We need a cabin blower for a small car's heating and ventilation module: a 12 V motor with its fan wheel on a flange, ready to drop into the module's spiral casing. The carmaker takes 200,000 a year. At 12 V it should move at least 350 m³/h against 550 Pa. Speed is set by a resistor pack already in the car, behind a 30 A fuse. The car's plug has two receptacles for 6.3 x 0.8 mm blades (DIN 46244), set in a T, and ours should meet it on a short lead.

The casing has a 157 mm opening with a short lip round it, and takes three 5 mm screws, equally spaced on a 173 mm circle. Its tool isn't cut yet, so you can ask for small local changes round the opening. The shaft stands upright with the air inlet on top, and one person fits the unit from below. Keep it within 170 mm along the shaft and under 1.75 kg. It has to start at -30 °C, live at 70 °C, and run 2,000 hours at top speed without service. Rain sometimes gets into the intake and drips on the wheel; it mustn't end up in the motor. Nobody should feel motor hum in the dashboard.

We have moulding, presses, machining, die casting, welding and motor winding lines in house. Suppliers nearby do rubber, springs, sintered parts, plating, electronics, magnets and bearings.

# The design

**What the air asks of the motor**

350 m³/h against 550 Pa is 350/3600 x 550 = 53 W in the air. A small wheel in a plastic scroll wastes more than half its shaft power, so I size for 0.4 N m at 3,500 rpm, which is 147 W. The wheel and scroll then need only 36% efficiency.

The 157 mm opening limits the wheel. I take 150.6 mm over its inlet ring, which leaves 3.2 mm all round when it goes in. At 3,500 rpm the tips run at about 27.5 m/s, and density times speed squared is 908 Pa. A backward-curved wheel gives perhaps 0.45 of that, 410 Pa, and would have to run near 4,100 rpm to reach 550. Forward-curved blades can do it at 3,500, so I use 41 of them.

**Fitting a motor and a wheel into 170 mm**

The motor with its two bearings ends 109 mm from the unit's rear. A 76 mm wheel placed in front of it would make 185 mm, over the limit. So the hub is a dome that reaches back over the motor's front end, and the front bearing sits inside it. The unit is then 151.5 mm long. The dome also sheds drips outward.

**The motor**

The car sets speed by dropping the voltage. A brushless motor would need electronics that work on that dropped supply, while a brushed permanent-magnet motor simply follows it. I choose the brushed one.

Twelve coils of 10 turns give 240 conductors. With 0.6 mWb per pole when warm, torque is 240 x 0.0006 / 2π = 0.023 N m per ampere. The wheel's 0.4 N m takes 17.5 A, and friction brings it to an estimated 18.6 A. The armature is 50 mm across with a 30 mm stack of 0.5 mm sheets, and runs 0.6 mm inside two ferrite arcs. The arcs are a high-coercivity grade, because ferrite is easiest to demagnetise in the cold, just when the starting current is highest.

The iron behind the magnets needs care. At 20 °C each pole gives 0.65 mWb, and half goes each way round. The can is drawn from 2 mm zinc-coated steel. Alone, over a 44 mm length, it would have to carry 0.325 mWb in 88 mm², or 3.7 T, which steel can't. Drawing the whole can at 4.5 mm would put steel where there is no magnet. Instead I roll a 2.5 mm ring round the can over the magnets only. The section becomes 4.5 x 44 = 198 mm² and the field about 1.64 T. A ring over the can's full 75.5 mm would add about 135 g.

Both bearings are 608 ball bearings, since an upright shaft puts the rotor's weight on them endwise. They slide into drawn seats of 22.02 mm. The front one is set in retaining compound; the rear one floats on a 30 N wave washer.

For 2,000 hours I allow 10 mm of brush wear, or 5 micrometres an hour. The brushes are 8 x 8 x 18 mm and slide in brass guides. Torsion springs press them with an estimated 3.8 N when new and 2.0 N when worn.

**Getting heat out and keeping water out**

The motor takes 12 x 18.6 = 223 W and delivers 147, so 76 W stays inside. A closed can has about 0.016 m² of side wall; at 15 W/m²K it would run over 300 K hot. It needs air blown through it, and the scroll has air under pressure. I ask the casing supplier for two small openings beside one screw, with a gap in the lip and a shallow recess there, since the duct's cover stands 0.5 mm above the rim. Two raised mouths enter them. A duct, forked round that screw, runs down the side of the motor's cup to two 12 mm inlets near the brushes. The air leaves through six 8 mm vents under the hub. The tightest place is the mouths, about 134 mm² together.

The duct's cover carries a collar round the motor that stands 20 mm above the flange. A rubber ring between collar and motor stops cooling air from bypassing the motor. The cover is bedded on a bead of butyl sealant round the openings of cup and duct, since water on the flange would otherwise seep under its edge.

From under the hub the air goes on through four 9 mm holes in the dome, 50 mm from the axis. Inside the collar, a drip through them could reach the vents. Here their inner edges are 45.5 mm out and the collar ends at 42.3 mm, so a drip falls 3 mm outside it.

**Hum**

Bolted straight to the holder, the motor would shake the whole casing. Its end shield has two ears, which stand on rubber grommets 39.5 mm from the axis. Steel spacers limit the squeeze of each grommet lip to 13%, however hard the screws are driven. The front end is held by the same rubber ring that seals the air. The ring round the can clears the cup by about 1.1 mm at its lower edge, and the end shield, close to the grommets, clears the holder by about 0.6 mm.

**How the pieces are made**

At 200,000 a year nearly everything is moulded or stamped. The holder, cover and wheel are polypropylene. The holder's hollows open toward the wheel or the rear, so only the plug's window needs a slide. The wheel comes out of a straight-pull mould because the ring's 138 mm bore clears the hub's 134 mm rim. The brush plate and slot insulators are glass-filled PA6, which sits better beside hot copper. The connector housings are plain PA6.

The can and end shield are drawn and pierced, the flux ring is rolled, and the contacts and terminals are stamped from brass. The shaft is C45, cold formed, knurled under the stack and commutator, and ground at the bearings. Magnets, commutator, brushes, chokes, bearings, slot liners, grommets, spacers and screws are bought.

**Order of assembly**

The locked stack goes on the shaft, then insulators, liners and commutator. The coils are wound, wedged and resin-bonded, and the bearings pressed on. Terminals, chokes and brush guides go into the brush plate, which is staked to the end shield. The wave washer, armature, brushes and springs follow. The can, with its ring, magnets and magnet springs, is lowered over them, and its four tabs are staked.

The motor then drops into the holder onto its grommets and takes two M3 screws from behind. Rubber ring, sealant and duct cover follow. The wheel is pressed on while a pin through the holder's rear backs the shaft; a toothed spring clip secures it and a plug closes the pin's hole. The lead goes on last.

In the car, nothing on the unit itself would hold its 15 N up before the first screw bites. So I also ask the casing supplier for three snap hooks between the screws. They reach down the holder's 10 mm rim, catch behind it and carry the unit until its screws are in.

**Check against the brief**

- 350 m³/h at 550 Pa: to be tested in the real scroll.
- 30 A fuse: estimated 18.6 A at 12 V and about 25 A at 14.4 V; to be tested. Protection of a stalled motor is not met yet: it relies on the fuse, but on the lower speeds the resistor pack can hold its current under 30 A, and then the fuse never blows while the winding overheats.
- 157 mm opening: fits as drawn. The tongue is 156.2 mm and the wheel 150.6 mm, but the tongue's 0.4 mm all round has to cover both mouldings' tolerances, which must be worked out with the casing's supplier.
- 173 mm screw circle: to be tested. The three holes lie on it, but the fit of the casing's screw bosses beside my rim isn't proven and must be agreed with its supplier.
- Car's plug: the two 6.3 x 0.8 mm blades in a T are met; their spacing and the housing round them are to be tested on the car's own plug.
- Length: met, 151.5 mm against 170 mm.
- Mass: about 1.5 kg by estimate; to be weighed.
- Fitting from below by one person: to be tested. It takes three screws and one plug, but the hooks that hold the unit up meanwhile must be agreed with the casing's supplier, and the lead hangs below one screw and must be moved aside.
- Start at -30 °C: to be tested. I expect a surge of about 108 A, which may weaken one edge of each magnet. The lost flux has to be worked out with the ferrite's coercivity at -30 °C; too much calls for thicker arcs or a higher grade. The surge must also be compared with the fuse's time-current curve.
- Life at 70 °C: to be tested. The wheel's plastic bore bears about 5 MPa on the shaft's flat when running and 16 MPa at a hot start, which is high for hot polypropylene. Its creep has to be worked out, and the bore needs a metal insert if it won't hold. The motor's cooling must be tested too, with the hub's holes outside the collar.
- 2,000 hours: to be tested. I expect 2 to 4 micrometres of brush wear an hour.
- Rain: not met yet. The collar is high, the hub's holes drip outside it and the cover's edge is sealed, but the duct's mouths stand only 3 mm above the cover plate, so deeper standing water would enter them. Spray off the wheel can also be drawn in with the cooling air, so the mouths need a hood or the duct a water trap, which the model lacks.
- Hum: to be tested in a car. The plug is latched to the holder and grips the motor's terminals, so its spring contacts bridge the rubber. If they carry hum, the terminals need flexible leads.

Three more points stay open. The iron behind the magnets is close to its knee, and a 3 mm ring would leave too little room for a motor that moves on rubber; if a sample lacks torque, ring and cup must both grow. The female contacts narrow to 3 x 0.4 mm, so 18.6 A is 15.5 A/mm² there, and 25 A is 20.8; this needs a temperature test, and thicker strip if they run too hot. The wheel clip's teeth bite only lightly, so the wheel's pull-off force must be measured, and the teeth made to bite deeper if it is low.

**Jammed wheel, standing water, spray**

The model that follows doesn't have these three changes yet, and all hold up its release:

- The brush plate needs a thermal cut-out in series with one brush. It takes room there, and must carry 25 A at 70 °C yet open before a stall at any speed setting overheats the winding, which has to be tested.
- The flange needs a drain, led out of the cabin, that keeps water below the duct's mouths. Its place, its bore and its way out through the car have to be worked out with the carmaker.
- The duct's mouths need a hood, or the duct a water trap, against spray off the wheel. Its shape has to be worked out, and tested with water dripping on the running wheel.

design.py (build123d, millimetres) builds the pieces and their assembly, and ends with product, the parts list, where each made piece names the folder of its shop programs. Its other words: bodies: what moves as one, the first standing still; joins: how the copies of a body hold; joints: a tree, each at 0 in the pose drawn; flexible: thin and springy; cables: drawn only; order: each copy with the way it comes from, and how far; show: about six seconds of the product at work; stands: false if it is held, hung or bolted down; mounted: what a wall, door or bench holds; part_of: the larger machine; in_place: wound, tied or threaded where it sits; yearly: how many are made in a year; spec: the ratings, loads, sizes and flows of such a product. Part 1 of 2:

FILE: design.py
"""Car cabin blower, 12 V: holder, brushed permanent-magnet motor, squirrel-cage wheel and lead.

Round pieces are built about z, the shaft's axis, measured from the holder's rear; +x points to the plug.
"""
import math
from functools import cache

from build123d import *


AXIS_HEIGHT = 140
WALL, DRAFT, FINE_DRAFT, PRESS = 2, 1, 0.5, 0.05

# Holder: cup
CAP_R, STEP_R, STEP_Z, CUP_R, CUP_Z = 14, 22.5, 6.5, 39, 9.5
CAP_RIBS, CAP_RIB_R = 6, 35
ANVIL_D, BUNG_D, BUNG_H, BUNG_L = 6, 8.5, 1.5, 7  # hole for the pin that backs the shaft while the wheel is pressed on, and its sunk plug
LOBE_AT, LOBE_R, LOBE_BLEND, SCREW_R = -32, 7, 3, 39.5  # two channels for the motor's ears
LOBE_FLARE = ((33, 6, 45, 0), (66, 17, 48.5, 4))  # height, radius, reach from the axis, shift sideways
WELL_R, SEAT_Z, SEAT_T, SCREW_D = 5, 17.5, 2, 3  # sunk seats for the motor's grommets and M3 screws
GROMMET_D, GROMMET_WAIST, GROMMET_LIP = 9.5, 7.2, 2.3
SPACER_D, SPACER_L = 5, 6  # the screw clamps the spacer, which lets each lip of the grommet be squeezed 13%
WASHER = (3.2, 9, 0.8)  # ISO 7093
POCKET_W, POCKET_Z, POCKET_X = 34, (17, 31), (45.5, 48.5)
# Holder: flange
FLANGE_Z, PARTING_Z, RIM_R, RIM_Z, RIM_TOP, TONGUE_TOP, NOTCH_AT = 66, 65, 84.5, 57.5, 67.5, 69.5, -61
SCROLL_D, GROOVE_END = 157, 13.5  # the tongue enters the scroll's opening, whose lip enters the groove behind it
TONGUE_R = SCROLL_D / 2 - 0.4
RIBS, RIB_Z, RIB_T = 15, 58.5, 1.3
BOLT_R, BOLT_D, EAR_TIP, EAR_W, EAR_EDGE = 86.5, 5.5, 93, (48, 18), 1.5  # three holes for 5 mm screws
# Holder: cooling duct
DUCT_AT, DUCT_W, DUCT_END, DUCT_Z, DUCT_EDGE = -117, 37, 99, 46, 3.5
CHUTE_R, CHUTE_Z, CHUTE_BEND, FORK_X, FORK_W = 45, 21.5, 14, 68, 15
PAD_W, PAD_END, PAD_Z = 43, 102, 62
# Duct cover
COVER_R, COVER_PLAY, COLLAR_R, COLLAR_TOP, LIP_Z = 53, 0.2, 42, 86, 76
COVER_END, COVER_TOP = PAD_END - WALL - COVER_PLAY, FLANGE_Z + WALL
COVER_SCREW_R, COVER_SCREWS, COVER_SCREW_D = 49, (156, 300), 2.9  # on two ribs, counted from the duct
MOUTH_X, MOUTH_Y, MOUTH, MOUTH_TOP = 91, 13, (12, 6), 71
HOOK_W, HOOK_T, HOOK_BARB, HOOK_ROOM, CATCH_Z, GUSSET_Y = 12, 1, 0.8, 0.7, 61, (-18, -9, 9, 18)

# Wheel
WHEEL_R, BLADES, BLADE_AT, BLADE_Z = 75, 41, -84, 75.5
BLADE_R, BLADE_BEND, BLADE_TURN = 64, 11, 64
BLADE_T = (2.2, 1)  # half a degree of draft leaves a low ridge, faired at 15 degrees, along each blade's parting line
RING_R, RING_T, RING_Z, WHEEL_TOP = 69, 1.8, 142.5, 151.5
HUB_R, HUB_Z, HUB_TOP, HUB_KNEE, HUB_FOOT, HUB_BENDS = 67, 80.5, 135.5, (21.5, 127.5), 54.5, (35, 15)
HUB_HOLES, HUB_HOLE_R, HUB_HOLE_D, HUB_HOLE_AT = 4, 50, 9, -66  # outside the collar, so that drips miss the motor
BOSS_R, BOSS_Z, BOSS_TOP, HUB_RIBS, HUB_RIB_R, HUB_RIB_Z = 7, 112, 140, 6, 25, 119  # boss and ribs under the hub
GRIP_Z, WHEEL_PRESS, DEGATE_D = (114, 137), 0.1, 8.5  # the flat bears 5 MPa running and 16 MPa at a start
CLIP_R, CLIP_T, CLIP_ROOT, CLIP_TEETH = 8.5, 0.3, 6, (90, 180, 270)  # the teeth's places, counted from the flat

# Motor
SHAFT_D, SHAFT_MID_D, SHAFT_Z, SHAFT_TOP, FLAT = 8, 10, 10, 144.5, 2.5
BEARING_D, BEARING_W, BEARING_Z, WAVE_H = 22, 7, (11.2, 100), 1.2  # ball bearings 608
SEAT_CORNER, SEAT_PLAY = 0.3, 0.02  # seats restruck to size; the rear outer ring floats, the front one is set in retaining compound
SHIELD_T, YOKE_T, BORE_R, SHOULDER_Z, DRAW_R = 2, 2, 32, 95, 4
SHIELD_Z = SEAT_Z + (SPACER_L - SEAT_T) / 2
MOUTH_Z, YOKE_R = SHIELD_Z + SHIELD_T, BORE_R + YOKE_T
SHIELD_R, SHIELD_EAR_W, SEAT_HOLE_D, TAP_DRILL = 35, 9, 16, 2.5
STAKE_X, STAKE_W, STAKE_HEAD, STAKE_H, STAKE_PLAY = 16, 4.5, 6.5, 1.5, 0.04  # four tabs on the yoke's mouth, spread behind the end shield's notches
FLUX_T, FLUX_Z, FLUX_SEAM = 2.5, (43, 87), 1  # yoke and flux ring carry the magnets' flux below the steel's knee
VENTS, VENT_R, VENT_D = 6, 21.5, 8
INLETS, INLET_Z, INLET_D = (DUCT_AT - 15, DUCT_AT + 15), 36, 12
ROTOR_R, AIR_GAP, STACK_Z, SHEETS, SHEET_T = 25, 0.6, 50, 60, 0.5
STACK_TOP = STACK_Z + SHEETS * SHEET_T
SLOTS, SLOT_X, TOOTH_W, SLOT_GAP = 12, (12, 22.8), 3.6, 2.2
LOCK_R, LOCK_D, LOCK_H = 8.5, 2, 0.25
SLOT_CORNER, LINER_T, LINER_GAP, SLOT_WEDGE = 1.2, 0.25, 1.8, (5, 0.5)
SPIDER_T, SPIDER_R, SLEEVE_R, HEAD_R, HEAD_H = 1.5, 24.5, 6.5, 22, 10
SLOT_Z, COIL_X = (STACK_Z - SPIDER_T, STACK_TOP + SPIDER_T), SLOT_X[1] - LINER_T - SLOT_WEDGE[1]
COMM_R, COMM_CORE_R, COMM_Z, COMM_TOP, TANG_R = 11.5, 9.5, 22, 37, 14
MAGNET_ARC, MAGNET_Z, MAGNET_L = 135, 45, 40
WEDGE_WIRE, WEDGE_R, WEDGE_X, WEDGE_Z = 1.5, 10.8, 27.5, 64
WEDGE_LEG, WEDGE_KNEE, WEDGE_SPLAY, WEDGE_END = 20.5, 3, 25, 7
PLATE_TOP, PLATE_HOLE_R = MOUTH_Z + WALL, 12.5
PEG_R, PEG_AT, PEG_D, PEG_HEAD = 26, (-30, 30, 180), 3, (5, 1.5)
BLOCK_X, BLOCK_W, BLOCK_TOP = (33, 37), 19, 33
BRUSH_W, BRUSH_L, BRUSH_PLAY, BRUSH_GROOVE, BRAID_X = 8, 18, 0.1, 1.2, 26  # 10 mm to wear
BRUSH_BACK, BRUSH_Z = COMM_R + BRUSH_L, PLATE_TOP + BRUSH_PLAY + BRUSH_W / 2
GUIDE_T, GUIDE_X, GUIDE_Y, BRAID_SLOT, LEG_SLOT = 0.8, (13, 28), BRUSH_W / 2 + BRUSH_PLAY, (15, 2), (21, 1.6)  # slots: closed end, width
TONGUE_X, TONGUE_W, TONGUE_HEAD, SLOT_PLAY, CREEPAGE = sum(GUIDE_X) / 2, 5, 6.4, 0.1, 1.5  # the guides' staked tongues, and the air between them and the end shield
POST, POST_D, POST_H = (21.5, 14.5), 6.4, 6.5
SPRING_WIRE, SPRING_R, SPRING_PITCH, SPRING_FROM, SPRING_ARC, SPRING_FREE = 0.8, 4, 0.85, -58, 1740, 100  # 3.8 N on a new brush, 2 N on a worn one
SPRING_TAIL, SPRING_LEG, SPRING_KNEE, SPRING_FINGER = 11.1, 9.6, 2, ((-70, 3.2), (50, 1))  # the finger's bends, and the straights after them; its tip passes inside the guide's far wall
LEG_Z = PLATE_TOP + SPRING_WIRE / 2 + SPRING_PITCH * SPRING_ARC / 360
CHOKE_R, CHOKE_AT, CHOKE_D, CHOKE_L = 22, 25, 11, 13
CHOKE_WIRE, CHOKE_LEAD_AT = 1.6, 55  # its wire leaves on the side that faces the terminal
RING_SECTION = (4.1, 8)  # isolator, squeezed 13% between flux ring and collar

# Lead: blades 6.3 x 0.8 to DIN 46244, set in a T
TAB_W, TAB_T, TAB_L, MALE_L, TAB_BEVEL, SHANK_W, LUG = 6.3, 0.8, 8, 11, (1, 0.25), 5, 0.6
FEMALE_T, EAR_L, EAR_BITE, EAR_RAMP, LIP_W = 0.4, 5.5, 0.15, (2, 0.4), 4.5  # each ear presses with 17 N
TAIL_W, CRIMP_GAP, CRIMPS = 3, 1.5, ((4, 0.8), (3, 1.15))  # length and inside radius of the wings on the strands, and on the insulation
FINGER_L, FINGER_W, FINGER_T, BARB_W, BARB_H, BARB_L = 11, 3.5, 1.2, 3.2, 0.7, 2.6  # a finger locks each contact
BODY_L, BARB_X, ROOM_H, ENTRY_Z, FUNNEL = (11.5, 7), (7.5, 2.5), (3.4, 4.1), ((0.15, 1.35), (-0.1, 0.9)), (15, 0)  # female, male
LATCH_W, LATCH_T, LATCH_GAP, LATCH_BARB, LATCH_Z = 6, 2.3, 1.5, 0.8, 3.6  # on the plug's far side; 7 N frees it
STOP_T, PLUG_X, PLUG_Z, PLUG_L = 1.2, 38, 27.5, 28
PLUG_TEE, SOCKET_TEE, SOCKET_BACK_TEE = (18.2, 1, 7.8, 11), (21, 0, 11, 15), (19, 0.8, 8.6, 11.2)  # length, step, stem, bar
SHROUD_L, SHROUD_T, SOCKET_BACK, TUNNEL = 14, 1, 18, (3.5, 9.5, 8)
LATCH_X, WINDOW_PLAY = PLUG_TEE[0] / 2 + LATCH_GAP + LATCH_T, 0.2
PLUG = Plane((PLUG_X + STOP_T, 0, PLUG_Z), x_dir=(0, 1, 0), z_dir=(1, 0, 0)).location


def seats(stem_x, stem_y, bar_x):
    """Where a housing's two contacts lie: one along the T's stem, one along its bar."""
    return [Plane((stem_x, stem_y, 0), (0, 0, 1), (0, 1, 0)).location, Plane((bar_x, 0, 0), (0, 0, 1), (-1, 0, 0)).location]


PLUG_SEATS, SOCKET_SEATS = seats(-3.6, -0.8, 5.8), seats(-4.8, -1, 5.4)
TERMINALS = [PLUG * seat * Pos(-STOP_T, 0, FEMALE_T - EAR_BITE / 2) for seat in PLUG_SEATS]
ALONG_DUCT = Rot(0, 0, DUCT_AT)
LOBES = [Rot(0, 0, LOBE_AT + a) for a in (0, 180)]
PEGS = [Rot(0, 0, a) * Pos(PEG_R, 0) for a in PEG_AT]
CHOKES = [Rot(0, 0, a) * Pos(CHOKE_R, 0, PLATE_TOP) for a in (-CHOKE_AT, CHOKE_AT)]
LOCKS = [Rot(0, 0, a) * Pos(LOCK_R, 0) for a in range(0, 360, 90)]
POLES = [Rot(0, 0, a) for a in (-90, 90)]


def lean(rise, angle=DRAFT):
    return rise * math.tan(math.radians(angle))


def disc(radius, x=0, y=0):
    return Pos(x, y) * Face(Wire.make_circle(radius))


def slab(x0, x1, width, corner=0, y=0):
    """A rectangle from x0 to x1, with rounded corners if any."""
    face = Pos((x0 + x1) / 2, y) * Face.make_rect(x1 - x0, width)
    return face.fillet_2d(corner, face.vertices()) if corner else face


def drafted(sketch, z0, z1, angle=DRAFT):
    """The sketch at height z0, drawn to z1 and narrowing by the draft."""
    way = Vector(0, 0, z1 - z0)
    prism = Solid.extrude(Pos(0, 0, z0) * sketch.face(), way)
    sides = [f for f in prism.faces() if f.bounding_box().size.Z > 1e-3]
    return prism.draft(sides, Plane((0, 0, z0), z_dir=way), angle) if angle else prism


def prism(sketch, z0, z1):
    return drafted(sketch, z0, z1, 0)


def profile(points):
    """An upright outline through (x, z), or (x, z, corner radius)."""
    with BuildSketch(Plane.XZ, mode=Mode.PRIVATE) as outline:
        Polygon(*[p[:2] for p in points], align=None)
        for x, z, corner in (p for p in points if len(p) == 3):
            fillet(outline.vertices().sort_by_distance((x, z, 0))[0], corner)
    return outline.sketch.face()


def turned(points, arc=360):
    return Solid.revolve(profile(points), arc, Axis.Z)


def tube(inner, outer, z0, z1):
    return turned([(inner, z0), (outer, z0), (outer, z1), (inner, z1)])


def fin(points, thick, root, tip):
    """A rib of that upright outline, thick at the height root and tapering toward the height tip."""
    plate = Solid.extrude(Pos(0, thick, 0) * profile(points), (0, -2 * thick, 0))
    return plate & drafted(slab(-PAD_END, PAD_END, thick), root, tip, FINE_DRAFT)


def at_z(shape, z):
    return shape.edges().filter_by(Plane.XY).filter_by_position(Axis.Z, z - 0.01, z + 0.01)


def folded(base, thick, flanges):
    """Sheet metal: a flat base, and flanges (root, heading, width, bends, *ends); a bend is (angle up, inside radius, leg), an end a flat outline that goes on from the last leg along x."""
    with BuildPart() as sheet:
        extrude(base, thick, dir=(0, 0, 1))
        for root, heading, width, bends, *ends in flanges:
            edge = Pos(*root) * Rot(0, 0, heading) * Pos(0, 0, thick / 2)
            section = Plane.YZ * Face.make_rect(width, thick)
            for angle, radius, leg in bends:
                pivot = Pos(0, 0, math.copysign(radius + thick / 2, angle))
                revolve(edge * section, Axis(pivot.position, (0, -angle, 0)).located(edge), abs(angle))
                edge = edge * pivot * Rot(0, -angle, 0) * pivot.inverse()
                extrude(edge * section, leg, dir=edge.x_axis.direction)
                edge = edge * Pos(leg, 0, 0)
            for end in ends:
                extrude(edge * Pos(0, 0, -thick / 2) * end, thick, dir=edge.z_axis.direction)
    return sheet.part


@cache
def cup(inset):
    """The cup with its stepped cap, and two lobes that flare into it toward the flange; with an inset, the room inside."""
    floor, grow = CUP_Z + inset, lean(FLANGE_Z - CUP_Z)
    with BuildPart(mode=Mode.PRIVATE) as lobe:
        with BuildSketch(mode=Mode.PRIVATE) as plan:
            if inset:
                with Locations((SCREW_R - 5, 0)):
                    SlotCenterToCenter(10, 2 * (LOBE_R + grow - inset))
            else:  # it blends into the cup
                add([disc(LOBE_R + grow, SCREW_R), disc(CUP_R + grow - 0.1)])
                fillet(plan.vertices().filter_by(lambda v: abs(v.Y) > 1), LOBE_BLEND)
        add(drafted(plan.sketch, FLANGE_Z, floor))
        if not inset:
            fillet(at_z(lobe, CUP_Z), 2 * WALL)
        loft([Pos(reach - r, shift, z) * Rot(0, 0, 180) * disc(r - inset) for z, r, reach, shift in LOBE_FLARE])
    with BuildPart(mode=Mode.PRIVATE) as body:
        add(turned([(0, inset), (CAP_R - inset, inset, 2.5 - inset), (CAP_R + 0.2 - inset, STEP_Z + inset, 0.4 + inset / 2),
                    (STEP_R - inset, STEP_Z + inset, 2.3 - inset), (STEP_R + 0.1 - inset, floor), (CUP_R - inset, floor, 2.5 - inset),
                    (CUP_R + grow - inset, FLANGE_Z), (0, FLANGE_Z)]))
        add([place * lobe.part for place in LOBES])
    return body.part


@cache
def duct(inset):
    """The forked cooling duct and its chute down the cup's side, along +x; with an inset, the passage."""
    with BuildPart(mode=Mode.PRIVATE) as body:
        with BuildSketch(mode=Mode.PRIVATE) as plan:
            add(slab(25, DUCT_END - inset, DUCT_W - 2 * inset))
            add(slab(FORK_X - inset, 2 * DUCT_END, FORK_W + 2 * inset, 7 + inset), mode=Mode.SUBTRACT)
            fillet(plan.vertices().group_by(Axis.X)[-1], 4.5 - inset)
        add(drafted(plan.sketch, FLANGE_Z, CHUTE_Z + inset))
        chute = [(CHUTE_R - inset - 0.5, CHUTE_Z + inset, 4.5 - inset), (CHUTE_R - inset + 0.5, DUCT_Z + inset, CHUTE_BEND + inset),
                 (DUCT_END + 10, DUCT_Z + inset), (DUCT_END + 10, FLANGE_Z), (5, FLANGE_Z), (5, CHUTE_Z + inset)]
        add(Rot(0, 0, -90) * turned(chute, 180), mode=Mode.INTERSECT)
        back = body.faces().filter_by(Plane.XY).sort_by_distance((DUCT_END, 0, DUCT_Z))[0]
        fillet(back.edges().sort_by(Axis.X)[-1], DUCT_EDGE - inset)
    return body.part


def pocket(inset):
    """The stepped channel down which the motor's terminals slide; with an inset, its room."""
    return [drafted(slab(25, x - inset, POCKET_W - 2 * inset, 2.5 - inset), FLANGE_Z, z + inset, FINE_DRAFT) for x, z in zip(POCKET_X, POCKET_Z)]


def ear_plan(inset=0):
    """A screw ear; with an inset, the two hollows beside its boss."""
    with BuildSketch(mode=Mode.PRIVATE) as plan:
        root = RIM_R - WALL - 2.5
        Polygon((root, -EAR_W[0] / 2), (EAR_TIP, -EAR_W[1] / 2), (EAR_TIP, EAR_W[1] / 2), (root, EAR_W[0] / 2), align=None)
        fillet(plan.vertices().group_by(Axis.X)[-1], 10)
        if inset:
            offset(amount=-inset)
            add([disc(RIM_R), disc(BOLT_D / 2 + inset, BOLT_R)], mode=Mode.SUBTRACT)
            fillet(plan.vertices(), 0.8)
    return plan.sketch


def holder_holes():
    """What runs through the holder along the axis: screw holes, and the slot for the cover's hook."""
    return [*[ALONG_DUCT * Rot(0, 0, a) * prism(disc(BOLT_D / 2, BOLT_R), RIM_Z, RIM_TOP) for a in (0, 120, 240)],
            *[lobe * prism(disc(GROMMET_WAIST / 2, SCREW_R), SEAT_Z - SEAT_T, SEAT_Z) for lobe in LOBES],
            *[ALONG_DUCT * Rot(0, 0, a) * prism(disc(0.4 * COVER_SCREW_D, COVER_SCREW_R), RIM_Z, FLANGE_Z) for a in COVER_SCREWS],
            ALONG_DUCT * prism(slab(COVER_END - HOOK_T - HOOK_BARB - HOOK_ROOM, COVER_END + 0.1, HOOK_W + 0.6), CATCH_Z, FLANGE_Z)]


def plug_window(out):
    """It follows the plug's T and its latch, so that little cooling air is lost."""
    return PLUG * prism(tee(*PLUG_TEE, -WINDOW_PLAY) + slab(0, LATCH_X, LATCH_W + 2 * WINDOW_PLAY), 2, out)

@cache
def make_holder():
    groove_in, groove_out, fork_end = TONGUE_R, RIM_R - WALL, DUCT_END - 1.8
    ears = [ALONG_DUCT * Rot(0, 0, a) for a in (120, 240)]
    with BuildPart() as holder:
        # ribbed flange, with a deep rim and a tongue for the scroll
        add(turned([(0, FLANGE_Z - 2 * WALL), (CUP_R, FLANGE_Z - 2 * WALL), (CUP_R + WALL, FLANGE_Z - WALL),
                    (groove_in - WALL, FLANGE_Z - WALL, 1), (groove_in - WALL + 0.2, RIM_Z, 1.5), (RIM_R - 0.2, RIM_Z, 2),
                    (RIM_R, PARTING_Z), (RIM_R - 0.1, RIM_TOP), (groove_in + 1, RIM_TOP), (groove_in + 1, TONGUE_TOP),
                    (groove_in - WALL + 0.1, TONGUE_TOP), (groove_in - WALL, FLANGE_Z), (0, FLANGE_Z)]))
        rib = drafted(slab(CUP_R - 1, groove_in - 1, RIB_T), FLANGE_Z - WALL, RIB_Z, FINE_DRAFT)
        add([ALONG_DUCT * Rot(0, 0, 360 / RIBS * (k + 0.5)) * rib for k in range(1, RIBS - 1)])
        ear = drafted(ear_plan(), PARTING_Z, RIM_Z)
        add([place * ear.fillet(EAR_EDGE, at_z(ear, RIM_Z).sort_by(Axis.X)[1:]) for place in ears])
        add([ALONG_DUCT * Rot(0, 0, a) * drafted(disc(3, COVER_SCREW_R), FLANGE_Z - WALL, RIM_Z) for a in COVER_SCREWS])
        # cup with the duct blended into it, cap ribs and plug pocket
        body = cup(0) + ALONG_DUCT * duct(0)
        add(body.fillet(1.2, [e for e in new_edges(cup(0), ALONG_DUCT * duct(0), combined=body) if e.center().Z < FLANGE_Z - 1]))
        rib = fin([(CAP_R - 2, 0.3), (CAP_R, 0.3), (CAP_RIB_R, CUP_Z), (CAP_RIB_R, CUP_Z + 1), (CAP_R - 2, CUP_Z + 1)], WALL - 0.2, CUP_Z + 1, 0)
        add([ALONG_DUCT * Rot(0, 0, 360 / CAP_RIBS * (k + 0.5)) * rib for k in range(CAP_RIBS)])
        add(pocket(0))
        # the screw seat in the duct's fork, and the pad round its mouths, into which the fork blends
        add(ALONG_DUCT * drafted(slab(FORK_X - 1, fork_end, FORK_W + 8), FLANGE_Z, RIM_Z))
        plan = slab(groove_in - 1.5, PAD_END, PAD_W, 4)
        pad = drafted(plan, PARTING_Z, PAD_Z)
        pad = pad.fillet(1.2, at_z(pad, PAD_Z))
        fork = pad + duct(0)
        roots = [e for e in at_z(fork, PAD_Z) if e.distance_to(duct(0)) < 0.01 and e.center().X > RIM_R]
        add([ALONG_DUCT * fork.fillet(1.2, roots), ALONG_DUCT * drafted(plan, PARTING_Z, COVER_TOP)])
        add(ALONG_DUCT * prism(slab(COVER_END, PAD_END - 0.4, HOOK_W), CATCH_Z, PARTING_Z))  # catch for the cover's hook
        # hollows, all open toward the wheel
        add([cup(WALL), *pocket(WALL), ALONG_DUCT * duct(WALL)], mode=Mode.SUBTRACT)
        add(ALONG_DUCT * drafted(slab(FORK_X + 0.2, fork_end - WALL, FORK_W - 0.4, 6), FLANGE_Z, RIM_Z + WALL), mode=Mode.SUBTRACT)
        add(ALONG_DUCT * drafted(slab(FORK_X, PAD_END - WALL, PAD_W - 2 * WALL, 2), FLANGE_Z, TONGUE_TOP + 1, -DRAFT), mode=Mode.SUBTRACT)
        groove = [(groove_in + 0.2, RIM_Z + WALL, 0.5), (groove_out - 0.2, RIM_Z + WALL, 0.5), (groove_out, TONGUE_TOP), (groove_in, TONGUE_TOP)]
        add(ALONG_DUCT * Rot(0, 0, GROOVE_END) * turned(groove, 360 - 2 * GROOVE_END), mode=Mode.SUBTRACT)
        add([place * drafted(hollow, PARTING_Z, RIM_Z + 2.5) for place in ears for hollow in ear_plan(WALL).faces()], mode=Mode.SUBTRACT)
        add(Rot(0, 0, NOTCH_AT) * prism(slab(groove_out - 1, RIM_R + 1, WALL), RIM_TOP - 1, RIM_TOP), mode=Mode.SUBTRACT)
        # motor seats over their screw wells, holes and the plug's window
        add([lobe * drafted(disc(LOBE_R - 0.4, SCREW_R), CUP_Z + WALL, SEAT_Z) for lobe in LOBES])
        add([lobe * drafted(disc(WELL_R, SCREW_R), CUP_Z, SEAT_Z - SEAT_T) for lobe in LOBES], mode=Mode.SUBTRACT)
        add([*holder_holes(), plug_window(PLUG_L)], mode=Mode.SUBTRACT)
        add(drafted(slab(25, POCKET_X[1] - WALL, BLOCK_W - WALL), FLANGE_Z, PLUG_Z, FINE_DRAFT), mode=Mode.SUBTRACT)  # lets the terminals down to it
        add(drafted(disc(BUNG_D / 2 + WALL), WALL, BUNG_H + WALL))
        add([drafted(disc(BUNG_D / 2 + 0.25), 0, BUNG_H), prism(disc(ANVIL_D / 2), 0, BUNG_H + WALL)], mode=Mode.SUBTRACT)
    return holder.part


@cache
def make_duct_cover():
    """Closes the duct, the lobes and the pocket, bedded on sealant; its collar holds the isolator and keeps water off the motor. The duct lies along +x."""
    mouths = [slab(MOUTH_X - MOUTH[0] / 2, MOUTH_X + MOUTH[0] / 2, MOUTH[1], 1.5, y) for y in (-MOUTH_Y, MOUTH_Y)]
    bore, lip = COLLAR_R - WALL, YOKE_R + FLUX_T + 1.5
    with BuildPart() as cover:
        with BuildSketch(Plane.XY.offset(FLANGE_Z)):
            add([disc(COVER_R), slab(0, COVER_END, PAD_W - 2 * (WALL + COVER_PLAY), 2)])
        extrude(amount=WALL)
        add(turned([(0, COVER_TOP), (COLLAR_R + 0.3, COVER_TOP), (COLLAR_R, COLLAR_TOP, 0.8), (0, COLLAR_TOP)]))
        gusset = fin([(30, COVER_TOP), (COVER_R + 4, COVER_TOP), (COLLAR_R + 1, LIP_Z + WALL), (30, LIP_Z + WALL)], RIB_T, COVER_TOP, COLLAR_TOP)
        add([Pos(0, y) * gusset for y in GUSSET_Y])
        add(turned([(0, FLANGE_Z), (bore + 0.8, FLANGE_Z), (bore + 0.1, COVER_TOP), (bore, LIP_Z), (lip, LIP_Z), (lip, LIP_Z + WALL), (bore, LIP_Z + WALL),
                    (bore + 0.15, COLLAR_TOP), (0, COLLAR_TOP)]), mode=Mode.SUBTRACT)
        # raised mouths, which tap the scroll's air
        add([prism(Face(mouth.outer_wire().offset_2d(1.3)), COVER_TOP, MOUTH_TOP) for mouth in mouths])
        add([drafted(mouth, FLANGE_Z, MOUTH_TOP) for mouth in mouths], mode=Mode.SUBTRACT)
        # a peg in the fork's end, which keeps the hook under its catch, and the hook with a lead-in of 21 degrees
        add(prism(disc(1.2, FORK_X + 1.5), FLANGE_Z - WALL, FLANGE_Z))
        with Locations((COVER_END, HOOK_W / 2)):
            add(Solid.extrude(profile([(0, FLANGE_Z), (-HOOK_T, FLANGE_Z), (-HOOK_T, CATCH_Z - 3), (-0.1, CATCH_Z - 3),
                                       (HOOK_BARB, CATCH_Z - 0.7), (HOOK_BARB, CATCH_Z - 0.1), (0, CATCH_Z - 0.1)]), (0, -HOOK_W, 0)))
        holes = [disc(BOLT_D, BOLT_R), *[Rot(0, 0, a) * disc(COVER_SCREW_D / 2 + 0.2, COVER_SCREW_R) for a in COVER_SCREWS]]
        add([prism(hole, FLANGE_Z, COVER_TOP) for hole in holes], mode=Mode.SUBTRACT)
    return cover.part


def blade_section(z, inner, outer, parting):
    """A forward-curved blade at height z, radial at its root: inner thick over the hub, fairing into outer thick under the ring; it is thickest at the radius parting."""
    centre = Vector(BLADE_R, -BLADE_BEND)

    def at(angle, off):
        return centre + Vector(0, BLADE_BEND + off).rotate(Axis.Z, -angle)

    def reaching(radius, off):
        arm = BLADE_BEND + off
        return math.degrees(math.atan(BLADE_BEND / BLADE_R) + math.asin((radius**2 - centre.length**2 - arm**2) / (2 * arm * centre.length)))

    with BuildSketch(Plane.XY.offset(z), mode=Mode.PRIVATE) as section:
        with BuildLine():
            for a, b in ((inner / 2, outer / 2), (-inner / 2, -outer / 2)):
                start, end, crest = reaching(HUB_R - 0.2, a), reaching(RING_R + 0.2, b), math.copysign(max(inner, outer) / 2 + 0.07, a)
                ThreePointArc(at(0, a), at(start / 2, a), at(start, a))
                Polyline(at(start, a), at(reaching(parting, crest), crest), at(end, b))
                ThreePointArc(at(end, b), at((end + BLADE_TURN) / 2, b), at(BLADE_TURN, b))
            SagittaArc(at(0, -inner / 2), at(0, inner / 2), inner / 2)
            SagittaArc(at(BLADE_TURN, outer / 2), at(BLADE_TURN, -outer / 2), outer / 2)
        make_face()
    return section.sketch


def hub_holes():
    return [Rot(0, 0, HUB_HOLE_AT + 360 / HUB_HOLES * k) * drafted(disc(HUB_HOLE_D / 2, HUB_HOLE_R), HUB_Z + 20, HUB_Z) for k in range(HUB_HOLES)]


@cache
def make_wheel():
    """Straight pull: over the hub the blades taper toward the inlet, under the ring toward the motor."""
    thick, thin = BLADE_T
    with BuildPart() as blade:
        loft([blade_section(BLADE_Z, thick - 0.2, thin - 0.2, HUB_R), blade_section(HUB_Z + 1, thick, thin, HUB_R),
              blade_section(RING_Z + 1, thin, thick, RING_R)], ruled=True)
        add(turned([(0, BLADE_Z), (WHEEL_R, BLADE_Z, 4.5), (WHEEL_R + 1, WHEEL_TOP), (0, WHEEL_TOP)]), mode=Mode.INTERSECT)
    with BuildPart() as wheel:
        # domed hub, boss and ribs
        add(turned([(0, HUB_TOP), (*HUB_KNEE, HUB_BENDS[0]), (HUB_FOOT, HUB_Z + WALL, HUB_BENDS[1]), (HUB_R, HUB_Z + WALL), (HUB_R, HUB_Z),
                    (HUB_FOOT - 1, HUB_Z, HUB_BENDS[1] + WALL), (HUB_KNEE[0] - 1.2, HUB_KNEE[1] - 1.7, HUB_BENDS[0] - WALL), (0, HUB_TOP - 2.1)]))
        add(turned([(0, BOSS_Z), (BOSS_R - 0.2, BOSS_Z), (BOSS_R + 0.1, HUB_TOP - 3.5), (BOSS_R - 0.1, BOSS_TOP), (0, BOSS_TOP)]))
        with PolarLocations(0, HUB_RIBS):
            add(fin([(BOSS_R - 1, HUB_RIB_Z), (HUB_RIB_R, HUB_RIB_Z), (HUB_RIB_R, 120.5), (17, 127), (BOSS_R - 1, HUB_TOP - 3)], RIB_T, HUB_TOP, BOSS_Z))
        # bore: a tapered lead-in, the grip on the shaft's flat, and a round mouth where the sprue is drilled out
        mouth = disc(DEGATE_D / 2)
        bore = disc((SHAFT_D - WHEEL_PRESS) / 2) & slab(-SHAFT_D, FLAT - WHEEL_PRESS / 2, 2 * SHAFT_D)
        add([drafted(bore, GRIP_Z[0], BOSS_Z, -5), prism(bore, *GRIP_Z), prism(mouth, GRIP_Z[1], BOSS_TOP), *hub_holes()], mode=Mode.SUBTRACT)
        # stepped inlet ring and blades
        add(turned([(RING_R, RING_Z), (WHEEL_R + 0.3, RING_Z), (WHEEL_R + 0.2, RING_Z + WALL - 0.4), (WHEEL_R - 0.4, RING_Z + WALL),
                    (RING_R + RING_T + 0.8, RING_Z + WALL), (RING_R + RING_T, RING_Z + WALL + 0.8), (RING_R + RING_T - 0.1, WHEEL_TOP), (RING_R + 0.2, WHEEL_TOP)]))
        with PolarLocations(0, BLADES, BLADE_AT):
            add(blade.part)
    return wheel.part


def wheel_clip_sheet():
    """A push nut, keyed by a land on the shaft's flat: three teeth lean outward and bite the round; each is drawn 0.13 into it."""
    with BuildSketch() as base:
        Circle(CLIP_R)
        hole = RegularPolygon(CLIP_ROOT, 8, major_radius=False, rotation=22.5, mode=Mode.PRIVATE)
        add(hole & slab(-CLIP_R, FLAT + 0.03, 2 * CLIP_R), mode=Mode.SUBTRACT)
    teeth = [(Vector(CLIP_ROOT, 0).rotate(Axis.Z, a), a + 180, 3, [(35, 4 * CLIP_T, 1.55)]) for a in CLIP_TEETH]
    return base.sketch, CLIP_T, teeth


def make_wheel_clip():
    return folded(*wheel_clip_sheet())


def yoke_form(t, mouth=MOUTH_Z):
    """All that lies within t of the yoke's inside."""
    nose, floor = (BEARING_D + SEAT_PLAY) / 2 + t, BEARING_Z[1] + BEARING_W + t
    return turned([(0, mouth), (BORE_R + t, mouth), (BORE_R + t, SHOULDER_Z + t, DRAW_R + t),
                   (nose, SHOULDER_Z + t, DRAW_R - t), (nose, floor, SEAT_CORNER + t), (0, floor)])


def stake_bands(width):
    """Two bands across the yoke's mouth; each meets its wall in two tabs."""
    return [slab(x - width / 2, x + width / 2, 2 * CUP_R) for x in (-STAKE_X, STAKE_X)]


def stake_end(staked):
    return SHIELD_Z - STAKE_H * (1 if staked else STAKE_HEAD / STAKE_W)


def make_yoke(staked=True):
    with BuildPart() as yoke:
        # tabs, which centre the end shield and close the motor
        add([prism(band, stake_end(staked), MOUTH_Z) for band in stake_bands(STAKE_W)])
        if staked:
            add([prism(band, stake_end(staked), SHIELD_Z) for band in stake_bands(STAKE_HEAD)])
        add(tube(BORE_R, YOKE_R, 0, MOUTH_Z), mode=Mode.INTERSECT)
        add(yoke_form(YOKE_T) - yoke_form(0))
        with BuildSketch():
            Circle(SEAT_HOLE_D / 2)
            with PolarLocations(VENT_R, VENTS):
                Circle(VENT_D / 2)
        extrude(amount=BOSS_Z, mode=Mode.SUBTRACT)
        # notch for the terminal block, and the inlets that face the duct
        add(prism(slab(VENT_R, POCKET_X[0], BLOCK_W + 0.4), MOUTH_Z, BLOCK_TOP + 0.3), mode=Mode.SUBTRACT)
        with BuildSketch(*[Plane.YZ.rotated((0, 0, a)) for a in INLETS]):
            add(disc(INLET_D / 2, 0, INLET_Z))
        extrude(amount=CUP_R, mode=Mode.SUBTRACT)
    return yoke.part


def make_flux_ring():
    """Rolled from strip; its seam lies over the middle of a pole, where no flux crosses."""
    gap = math.degrees(FLUX_SEAM / YOKE_R)
    with BuildPart() as ring:
        add(Rot(0, 0, gap / 2) * turned([(YOKE_R, FLUX_Z[0]), (YOKE_R + FLUX_T, FLUX_Z[0]), (YOKE_R + FLUX_T, FLUX_Z[1]), (YOKE_R, FLUX_Z[1])], 360 - gap))
    return ring.part


def shield_form(t, reach=50):
    """All that lies within t of the end shield's inside."""
    seat, floor = (BEARING_D + SEAT_PLAY) / 2 + t, BEARING_Z[0] - WAVE_H - t
    return turned([(0, MOUTH_Z + 5), (reach, MOUTH_Z + 5), (reach, MOUTH_Z - t), (seat, MOUTH_Z - t, 3.3 - t), (seat, floor, SEAT_CORNER + t), (0, floor)])


def shield_windows():
    """They keep the steel clear of the live guides' tongues."""
    return [pole * slab(TONGUE_X - TONGUE_HEAD / 2 - CREEPAGE, TONGUE_X + TONGUE_HEAD / 2 + CREEPAGE, 2 * (GUIDE_Y + GUIDE_T + CREEPAGE), 1.5) for pole in POLES]


def make_end_shield():
    """Its notches fit the yoke's tabs at the sides and on the bore; its two ears stand on the holder's grommets."""
    notches = [band - disc(BORE_R - STAKE_PLAY / 2) for band in stake_bands(STAKE_W + STAKE_PLAY)]
    with BuildPart() as shield:
        with BuildSketch():
            Circle(SHIELD_R)
            SlotCenterToCenter(2 * SCREW_R, SHIELD_EAR_W, rotation=LOBE_AT)
            fillet(vertices().filter_by(lambda v: abs(Vector(v).length - SHIELD_R) < 0.01 and abs(v.Y) > 1), 1.5)
            Circle(SEAT_HOLE_D / 2, mode=Mode.SUBTRACT)
            with PolarLocations(SCREW_R, 2, LOBE_AT):
                Circle(SCREW_D / 2, mode=Mode.SUBTRACT)  # tapped M3
            with Locations(*PEGS):
                Circle(PEG_D / 2 + 0.05, mode=Mode.SUBTRACT)
            add([*shield_windows(), *notches], mode=Mode.SUBTRACT)
        extrude(amount=MOUTH_Z)
        add(shield_form(SHIELD_T) - shield_form(0), mode=Mode.INTERSECT)
    return shield.part


def shaft_line(stock=0):
    """The shaft's outline, with grinding stock on its journals."""
    end, mid, rear, front = SHAFT_D / 2 + stock, SHAFT_MID_D / 2, BEARING_Z[0] + BEARING_W, BEARING_Z[1]
    return [(0, SHAFT_Z), (end - 0.5, SHAFT_Z), (end, SHAFT_Z + 0.5), (end, rear), (mid - 0.3, rear), (mid, rear + 0.6),
            (mid, front - 0.6), (mid - 0.3, front), (end, front), (end, SHAFT_TOP - 0.5), (end - 0.5, SHAFT_TOP), (0, SHAFT_TOP)]


def make_shaft():
    with BuildPart() as shaft:
        add(turned(shaft_line()))  # knurled under commutator, insulators and stack
        add(prism(slab(FLAT, SHAFT_D, SHAFT_D), BOSS_Z, SHAFT_TOP), mode=Mode.SUBTRACT)
    return shaft.part


def slot_plan(lap=0, opening=True):
    """One winding slot between parallel teeth, narrowed by lap all round."""
    with BuildSketch(mode=Mode.PRIVATE) as plan:
        half = [(x, lean(x, 180 / SLOTS) - (TOOTH_W / 2 + lap) / math.cos(math.pi / SLOTS)) for x in (SLOT_X[0] + lap, SLOT_X[1] - lap)]
        Polygon(*[(x, -y) for x, y in half], *half[::-1], align=None)
        fillet(plan.vertices(), SLOT_CORNER - lap)
        if opening:
            add(slab(SLOT_X[1] - 2, ROTOR_R + 1, SLOT_GAP))
    return plan.sketch


def rotor_plan(radius):
    with BuildSketch(mode=Mode.PRIVATE) as plan:
        Circle(radius)
        with PolarLocations(0, SLOTS):
            add(slot_plan(), mode=Mode.SUBTRACT)
    return plan.sketch


def make_lamination():
    with BuildPart() as lamination:
        extrude(rotor_plan(ROTOR_R), SHEET_T)
        add(prism(disc((SHAFT_MID_D - PRESS) / 2), 0, SHEET_T), mode=Mode.SUBTRACT)  # gripped by the shaft's knurl
        with Locations(*LOCKS):  # half-sheared pegs and pits lock the stack together
            add(prism(disc(LOCK_D / 2), SHEET_T, SHEET_T + LOCK_H))
            add(prism(disc(LOCK_D / 2), 0, LOCK_H), mode=Mode.SUBTRACT)
    return lamination.part


def make_slot_insulator():
    """Covers the stack's end and the shaft; the slots' liners run through it."""
    with BuildPart() as spider:
        extrude(rotor_plan(SPIDER_R), SPIDER_T)
        add(drafted(disc(SLEEVE_R), SPIDER_T, STACK_Z - COMM_TOP, FINE_DRAFT))
        add([lock * prism(disc(LOCK_D / 2 + 0.1), 0, 2 * LOCK_H) for lock in LOCKS], mode=Mode.SUBTRACT)
        bore = disc((SHAFT_MID_D - PRESS) / 2)
        add([prism(bore, 0, SHAFT_MID_D / 2), drafted(bore, SHAFT_MID_D / 2, STACK_Z - COMM_TOP, -FINE_DRAFT)], mode=Mode.SUBTRACT)
    return spider.part


def make_slot_liner():
    """Its lips stand over the steel's at the slot's opening."""
    with BuildPart() as liner:
        with BuildSketch(Plane.XY.offset(SLOT_Z[0])):
            add(slot_plan(opening=False))
            add([slot_plan(LINER_T, opening=False), slab(COIL_X, ROTOR_R, LINER_GAP)], mode=Mode.SUBTRACT)
        extrude(amount=SLOT_Z[1] - SLOT_Z[0])
    return liner.part


def make_slot_wedge():
    """Pushed in under the liner's lips, it shuts the slot."""
    with BuildPart() as wedge:
        extrude(slab(0, SLOT_Z[1] - SLOT_Z[0], SLOT_WEDGE[0], 1), SLOT_WEDGE[1], dir=(0, 0, 1))
    return wedge.part


def make_winding():
    """Lap winding of 12 coils, 10 turns each, bonded with trickle resin and drawn as the room that it fills: 0.023 N m/A, 4,700 rpm unloaded."""
    rear, front = SLOT_Z
    with BuildPart() as winding:
        for z, top in ((rear, rear - HEAD_H), (front, front + HEAD_H)):
            add(turned([(SLEEVE_R + 0.5, z), (HEAD_R, z), (HEAD_R, top, 6), (SLEEVE_R + 0.5, top, 2)]))
        with PolarLocations(0, SLOTS):
            add(prism(slot_plan(LINER_T, opening=False) & slab(0, COIL_X, ROTOR_R), rear, front))
            add(prism(disc(0.9, TANG_R - 1.2), COMM_TOP, rear - HEAD_H))  # coil ends, fused to a tang
    return winding.part


def make_commutator_hub():
    with BuildPart() as hub:
        add(tube(SHAFT_MID_D / 2, COMM_CORE_R, COMM_Z, COMM_TOP))
    return hub.part

def make_commutator_bar():
    arc = 360 / SLOTS - 2.5
    with BuildPart() as bar:
        add(Rot(0, 0, -arc / 2) * turned([(COMM_CORE_R, COMM_Z), (COMM_R, COMM_Z), (COMM_R, COMM_TOP), (COMM_CORE_R, COMM_TOP)], arc))
        add(prism(slab(COMM_R - 1, TANG_R, 2), COMM_TOP - 2, COMM_TOP))
    return bar.part


def make_magnet():
    inner, outer, top = ROTOR_R + AIR_GAP, BORE_R - 0.05, MAGNET_Z + MAGNET_L
    with BuildPart() as magnet:
        add(Rot(0, 0, -MAGNET_ARC / 2) * turned([(inner, MAGNET_Z), (outer, MAGNET_Z), (outer, top), (inner, top)], MAGNET_ARC))
    return magnet.part


def wedge_line():
    with BuildLine(mode=Mode.PRIVATE) as wire:
        CenterArc((0, 0), WEDGE_R, 270, 90)
        Line((WEDGE_R, 0), (WEDGE_R, WEDGE_LEG))
        knee = JernArc((WEDGE_R, WEDGE_LEG), (0, 1), WEDGE_KNEE, -WEDGE_SPLAY)
        PolarLine(knee @ 1, WEDGE_END, 90 - WEDGE_SPLAY)
        mirror(about=Plane.YZ)
    return Plane.YZ * wire.wire()


def make_magnet_spring():
    """A hairpin whose legs wedge the two arcs apart; its splayed ends lie between the arcs' ends and the yoke's shoulder."""
    line = wedge_line()
    with BuildPart() as spring:
        sweep(Plane(line @ 0, z_dir=line % 0) * disc(WEDGE_WIRE / 2), line)
    return spring.part


def brush_guide_sheet(staked=True):
    """A channel, drawn web down, whose tongues are staked under the plate. Slots that open to its back pass the braid and the spring's leg."""
    front, back = GUIDE_X
    web, side, leg = 2 * (GUIDE_Y - GUIDE_T), back - front, GUIDE_T
    foot = 2 * GUIDE_Y - GUIDE_T - leg
    slot, head = foot - (LEG_Z - PLATE_TOP), foot + WALL
    with BuildSketch() as base:
        add(slab(front, back, web))
        add(slab(BRAID_SLOT[0], back + WALL, BRAID_SLOT[1], 0.9), mode=Mode.SUBTRACT)
    sides = []
    for way in (-1, 1):
        with BuildSketch() as wall:
            add([slab(0, foot, side), slab(foot, head + GUIDE_T * (1 if staked else TONGUE_HEAD / TONGUE_W), TONGUE_W)])
            if staked:
                add(slab(head, head + GUIDE_T, TONGUE_HEAD))
            add(slab(slot - LEG_SLOT[1] / 2, slot + LEG_SLOT[1] / 2, side, 0.7, way * (front - LEG_SLOT[0])), mode=Mode.SUBTRACT)
        sides.append(((TONGUE_X, way * web / 2), way * 90, side, [(90, GUIDE_T, leg)], wall.sketch))
    return base.sketch, GUIDE_T, sides


def make_brush_guide():
    return folded(*brush_guide_sheet())


def guide_slots():
    half, y = (TONGUE_W + SLOT_PLAY) / 2, GUIDE_Y + GUIDE_T / 2
    return [pole * prism(slab(TONGUE_X - half, TONGUE_X + half, GUIDE_T + SLOT_PLAY, y=way * y), MOUTH_Z, PLATE_TOP) for pole in POLES for way in (-1, 1)]


def terminal_slots():
    return [place * prism(slab(BLOCK_X[0] - PLUG_X, BLOCK_X[1] - PLUG_X, SHANK_W + SLOT_PLAY), -SLOT_PLAY / 2, TAB_T + SLOT_PLAY / 2) for place in TERMINALS]


def make_brush_plate(staked=True):
    """Three pegs are heat-staked behind the end shield; two posts carry the springs."""
    head_d, head_h = PEG_HEAD
    with BuildPart() as plate:
        add(tube(PLATE_HOLE_R, BORE_R - 0.3, MOUTH_Z, PLATE_TOP))
        add(prism(slab(BORE_R - 3, BLOCK_X[1], BLOCK_W), MOUTH_Z, PLATE_TOP))
        add(drafted(slab(*BLOCK_X, BLOCK_W), PLATE_TOP, BLOCK_TOP, FINE_DRAFT))
        with Locations(*PEGS):
            head = turned([(0, SHIELD_Z), (head_d / 2, SHIELD_Z), (head_d / 2, SHIELD_Z - head_h, head_h - 0.1), (0, SHIELD_Z - head_h)])
            add(prism(disc(PEG_D / 2), SHIELD_Z, MOUTH_Z))
            add(head if staked else drafted(disc(PEG_D / 2), SHIELD_Z, SHIELD_Z - head.volume / disc(PEG_D / 2).area))
        with Locations(*[pole * Pos(*POST) for pole in POLES]):
            add(drafted(disc(POST_D / 2), PLATE_TOP, PLATE_TOP + POST_H, FINE_DRAFT))
            add(drafted(disc(POST_D / 2 - 1.5), MOUTH_Z, PLATE_TOP + POST_H - 1.5), mode=Mode.SUBTRACT)
        add([place * tube(CHOKE_D / 2 + 0.1, CHOKE_D / 2 + 1.4, 0, 3) for place in CHOKES])
        add([*guide_slots(), *terminal_slots()], mode=Mode.SUBTRACT)
    return plate.part


def make_brush():
    with BuildPart() as brush:
        add(prism(slab(0, BRUSH_BACK, BRUSH_W), -BRUSH_W / 2, BRUSH_W / 2))
        chamfer(brush.edges().filter_by(Axis.X), 0.6)
        Cylinder(COMM_R, 2 * BRUSH_W, mode=Mode.SUBTRACT)
        with Locations((BRUSH_BACK, 0, LEG_Z - BRUSH_Z)):  # groove for the spring's finger
            Box(2 * BRUSH_GROOVE, BRUSH_W, BRUSH_GROOVE, mode=Mode.SUBTRACT)
    return brush.part


def spring_line():
    with BuildLine(mode=Mode.PRIVATE) as wire:
        coil = Helix(SPRING_PITCH, SPRING_PITCH * SPRING_ARC / 360, SPRING_R)
        Line((SPRING_R, -SPRING_TAIL), coil @ 0)
        last = Line(coil @ 1, coil @ 1 + Vector(0, SPRING_LEG).rotate(Axis.Z, SPRING_ARC))
        for angle, straight in SPRING_FINGER:
            knee = JernArc(last @ 1, last % 1, SPRING_KNEE, angle)
            last = Line(knee @ 1, knee @ 1 + (knee % 1) * straight)
    return Pos(0, 0, SPRING_WIRE / 2) * Rot(0, 0, SPRING_FROM) * wire.wire()


def make_brush_spring():
    """A torsion spring on its post: the tail bears on the guide, the finger in the brush's groove, and the load winds it tighter."""
    line = spring_line()
    with BuildPart() as spring:
        sweep(Plane(line @ 0, z_dir=line % 0) * disc(SPRING_WIRE / 2), line)
    return spring.part


def make_choke():
    with BuildPart() as choke:
        extrude(disc(CHOKE_D / 2), CHOKE_L)
    return choke.part


def tab(root, tip):
    """A 6.3 blade from root to tip, with its corners clipped."""
    face = slab(*sorted((root, tip)), TAB_W)
    return face.chamfer_2d(1, 1, face.vertices().sort_by_distance((tip, 0, 0))[:2])


def bevelled(blade, tip):
    """The blade with DIN 46244's lead-in on both faces of its tip."""
    run, drop = math.copysign(TAB_BEVEL[0], tip), TAB_BEVEL[1]
    wedges = [profile([(tip - 2 * run, z - way * drop), (tip + run, z + 2 * way * drop), (tip + run, z - way * drop)]) for z, way in ((0, 1), (TAB_T, -1))]
    return blade - [Solid.extrude(Pos(0, TAB_W) * wedge, (0, -2 * TAB_W, 0)) for wedge in wedges]


def motor_terminal_sheet(staked=True):
    """Blade, shoulder, shank, and an eye for the choke's wire; two lugs are staked out of the shank's edges behind the block."""
    behind = BLOCK_X[0] - PLUG_X
    with BuildSketch() as base:
        add([tab(0, TAB_L), slab(BLOCK_X[1] - PLUG_X, 0, TAB_W + 1.7, 0.4), slab(-10.5, 0, SHANK_W, 0.8)])
        add(disc(1, -8.3), mode=Mode.SUBTRACT)
        if staked:
            add(slab(behind - TAB_T, behind, SHANK_W + 2 * LUG))
            add([slab(behind - 2 * TAB_T, behind - TAB_T, LUG, y=way * (SHANK_W - LUG) / 2) for way in (-1, 1)], mode=Mode.SUBTRACT)
    return base.sketch, TAB_T, []


def make_motor_terminal(staked=True):
    return bevelled(folded(*motor_terminal_sheet(staked)), TAB_L)


def make_isolator_ring():
    with BuildPart() as ring:
        with BuildSketch(Plane.XZ):
            with Locations(((YOKE_R + FLUX_T + COLLAR_R - WALL) / 2, 0)):
                SlotOverall(*RING_SECTION[::-1], rotation=90)
        revolve(axis=Axis.Z)
    return ring.part


def crimp_x(male, k):
    """The middle of the wings on the strands (0), or on the insulation (1)."""
    return BODY_L[male] + CRIMP_GAP * (k + 1) + k * CRIMPS[0][0] + CRIMPS[k][0] / 2


def contact_sheet(male):
    """A crimp contact, with x from its front stop to the wire; the housing's barb drops into the window in its floor."""
    t, body, wide = TAB_T if male else FEMALE_T, BODY_L[male], TAB_W + 1.5
    with BuildSketch() as base:
        add([tab(0, -MALE_L), slab(0, body, wide, 0.5)] if male else [slab(0, body, TAB_W), slab(EAR_L + 2 * t, body, wide, 0.5)])
        add(slab(body, crimp_x(male, 1) + CRIMPS[1][0] / 2, TAIL_W))
        add(slab(BARB_X[male] - 0.2, BARB_X[male] + BARB_L + 0.2, BARB_W + 0.4), mode=Mode.SUBTRACT)
    flanges = [] if male else [((0, 0), 180, LIP_W, [(-22, t, t)])]  # a flared lip at the mouth
    for way in (-1, 1):  # the wings are drawn as rolled; the crimping tool closes them further on the wire
        flanges += [((crimp_x(male, k), way * TAIL_W / 2), way * 90, length, [(180, radius, TAIL_W / 2 - 0.2)]) for k, (length, radius) in enumerate(CRIMPS)]
        if not male:  # ears, closer to the floor than the blade is thick, and ramped toward the mouth
            rise, (run, ramp), front = 2 * t, EAR_RAMP, way * EAR_L / 2
            tip = Face(Wire.make_polygon([(0, front), (ramp, front - way * run), (ramp, -front), (0, -front)]))
            flanges.append(((EAR_L / 2, way * TAB_W / 2), way * 90, EAR_L, [(90, t, rise), (180, 3 * t, t + rise - ramp - TAB_T + EAR_BITE)], tip))
    return base.sketch, t, flanges


def make_female_contact():
    return folded(*contact_sheet(male=False))


def make_male_blade():
    return bevelled(folded(*contact_sheet(male=True)), -MALE_L)


def tee(length, step, stem, bar, inset=0):
    with BuildSketch(mode=Mode.PRIVATE) as plan:
        corner = 1.3 - inset
        add([slab(inset - length / 2, step + 4, stem - 2 * inset, corner), slab(step + inset, length / 2 - inset, bar - 2 * inset, corner)])
    return plan.sketch


def along_contact(width, z0, z1, x0, x1, angle):
    """A bar of that section, drawn along the contact from x0 to x1 and narrowing by the draft."""
    return Plane.YZ.location * drafted(slab(-width / 2, width / 2, z1 - z0, y=(z0 + z1) / 2), x0, x1, angle)


def contact_room(length, male):
    """The cavity behind a contact's front stop; its floor lies 0.1 under the contact."""
    return along_contact(8.2, -0.1, ROOM_H[male] - 0.1, 0, length, -FINE_DRAFT)


def contact_slots(male):
    """The blade's entry, and the slit that frees a finger in the cavity's floor."""
    root, under = BARB_X[male] + FINGER_L, -0.1 - FINGER_T
    slit = along_contact(FINGER_W + 1.6, under - BARB_H - 0.2, 0.2, -STOP_T, root, FINE_DRAFT)
    finger = along_contact(FINGER_W, under, 0.3, BARB_X[male], root, -FINE_DRAFT)
    return [along_contact(TAB_W + 0.4, *ENTRY_Z[male], 0, -STOP_T, -FUNNEL[male]), slit - finger]


def contact_barb(male):
    """Square toward the front, a ramp toward the wire."""
    x, top = BARB_X[male], BARB_H - 0.1
    ramp = profile([(x, -FINGER_T / 2), (x + BARB_L, -FINGER_T / 2), (x + BARB_L, -0.3), (x + 0.7, top), (x, top)])
    return Solid.extrude(Pos(0, BARB_W / 2) * ramp, (0, -BARB_W, 0))


def make_plug_housing():
    """The latch hooks behind the pocket's wall; a finger on its middle frees it."""
    back, inner, tip = PLUG_L - STOP_T, LATCH_X - LATCH_T, LATCH_Z - 3.1
    root, taper = inner - LATCH_GAP - 0.5, 0.3
    latch = fin([(root, back), (LATCH_X - taper, back), (LATCH_X, LATCH_Z), (LATCH_X + LATCH_BARB, LATCH_Z), (LATCH_X + LATCH_BARB, LATCH_Z - 0.6),
                 (LATCH_X, tip), (inner, tip), (inner - taper, back - WALL, 0.5), (root, back - WALL)], LATCH_W, back, tip)
    with BuildPart() as plug:
        add([drafted(tee(*PLUG_TEE), back, -STOP_T, FINE_DRAFT), latch])
        with Locations(*PLUG_SEATS):
            add([contact_room(back, False), *contact_slots(False)], mode=Mode.SUBTRACT)
            add(contact_barb(False))
    return plug.part


def shroud_room():
    return drafted(tee(*SOCKET_TEE, SHROUD_T), -SHROUD_L, -STOP_T, FINE_DRAFT)


def latch_tunnel(inset):
    end = SOCKET_TEE[0] / 2
    plan = slab(end if inset else end - 0.7, end + TUNNEL[0] - inset, TUNNEL[1] - 3 * inset, 0.3 if inset else 0.8)
    return drafted(plan, -SHROUD_L, TUNNEL[2] - SHROUD_L, FINE_DRAFT)


def make_socket_housing():
    with BuildPart() as socket:
        add([drafted(tee(*SOCKET_TEE), -SHROUD_L, 0, FINE_DRAFT), drafted(Pos(-0.8, 0) * tee(*SOCKET_BACK_TEE), 0, SOCKET_BACK, FINE_DRAFT), latch_tunnel(0)])
        add([shroud_room(), latch_tunnel(1.2)], mode=Mode.SUBTRACT)
        with Locations(*SOCKET_SEATS):
            add([contact_room(SOCKET_BACK, True), *contact_slots(True)], mode=Mode.SUBTRACT)
            add(contact_barb(True))
    return socket.part


def make_bearing_ring(outer):
    inside, outside = (6.3, BEARING_D / 2) if outer else (SHAFT_D / 2, 6.25)
    with BuildPart() as ring:
        add(tube(inside, outside, 0, BEARING_W))
        if outer:
            chamfer(ring.edges().filter_by(GeomType.CIRCLE).group_by(SortBy.RADIUS)[-1], SEAT_CORNER)
    return ring.part


def make_wave_washer():
    thick, turns = 0.3, [math.radians(a) for a in range(0, 360, 10)]
    wave = (WAVE_H - thick) / 2
    rims = [Edge.make_spline([(r * math.cos(a), r * math.sin(a), wave + wave * math.cos(3 * a)) for a in turns], periodic=True) for r in (8.9, 10.8)]
    with BuildPart() as washer:
        extrude(Face.make_surface_from_curves(*rims), thick, dir=(0, 0, 1))
    return washer.part


def make_washer():
    with BuildPart() as washer:
        add(tube(WASHER[0] / 2, WASHER[1] / 2, 0, WASHER[2]))
    return washer.part
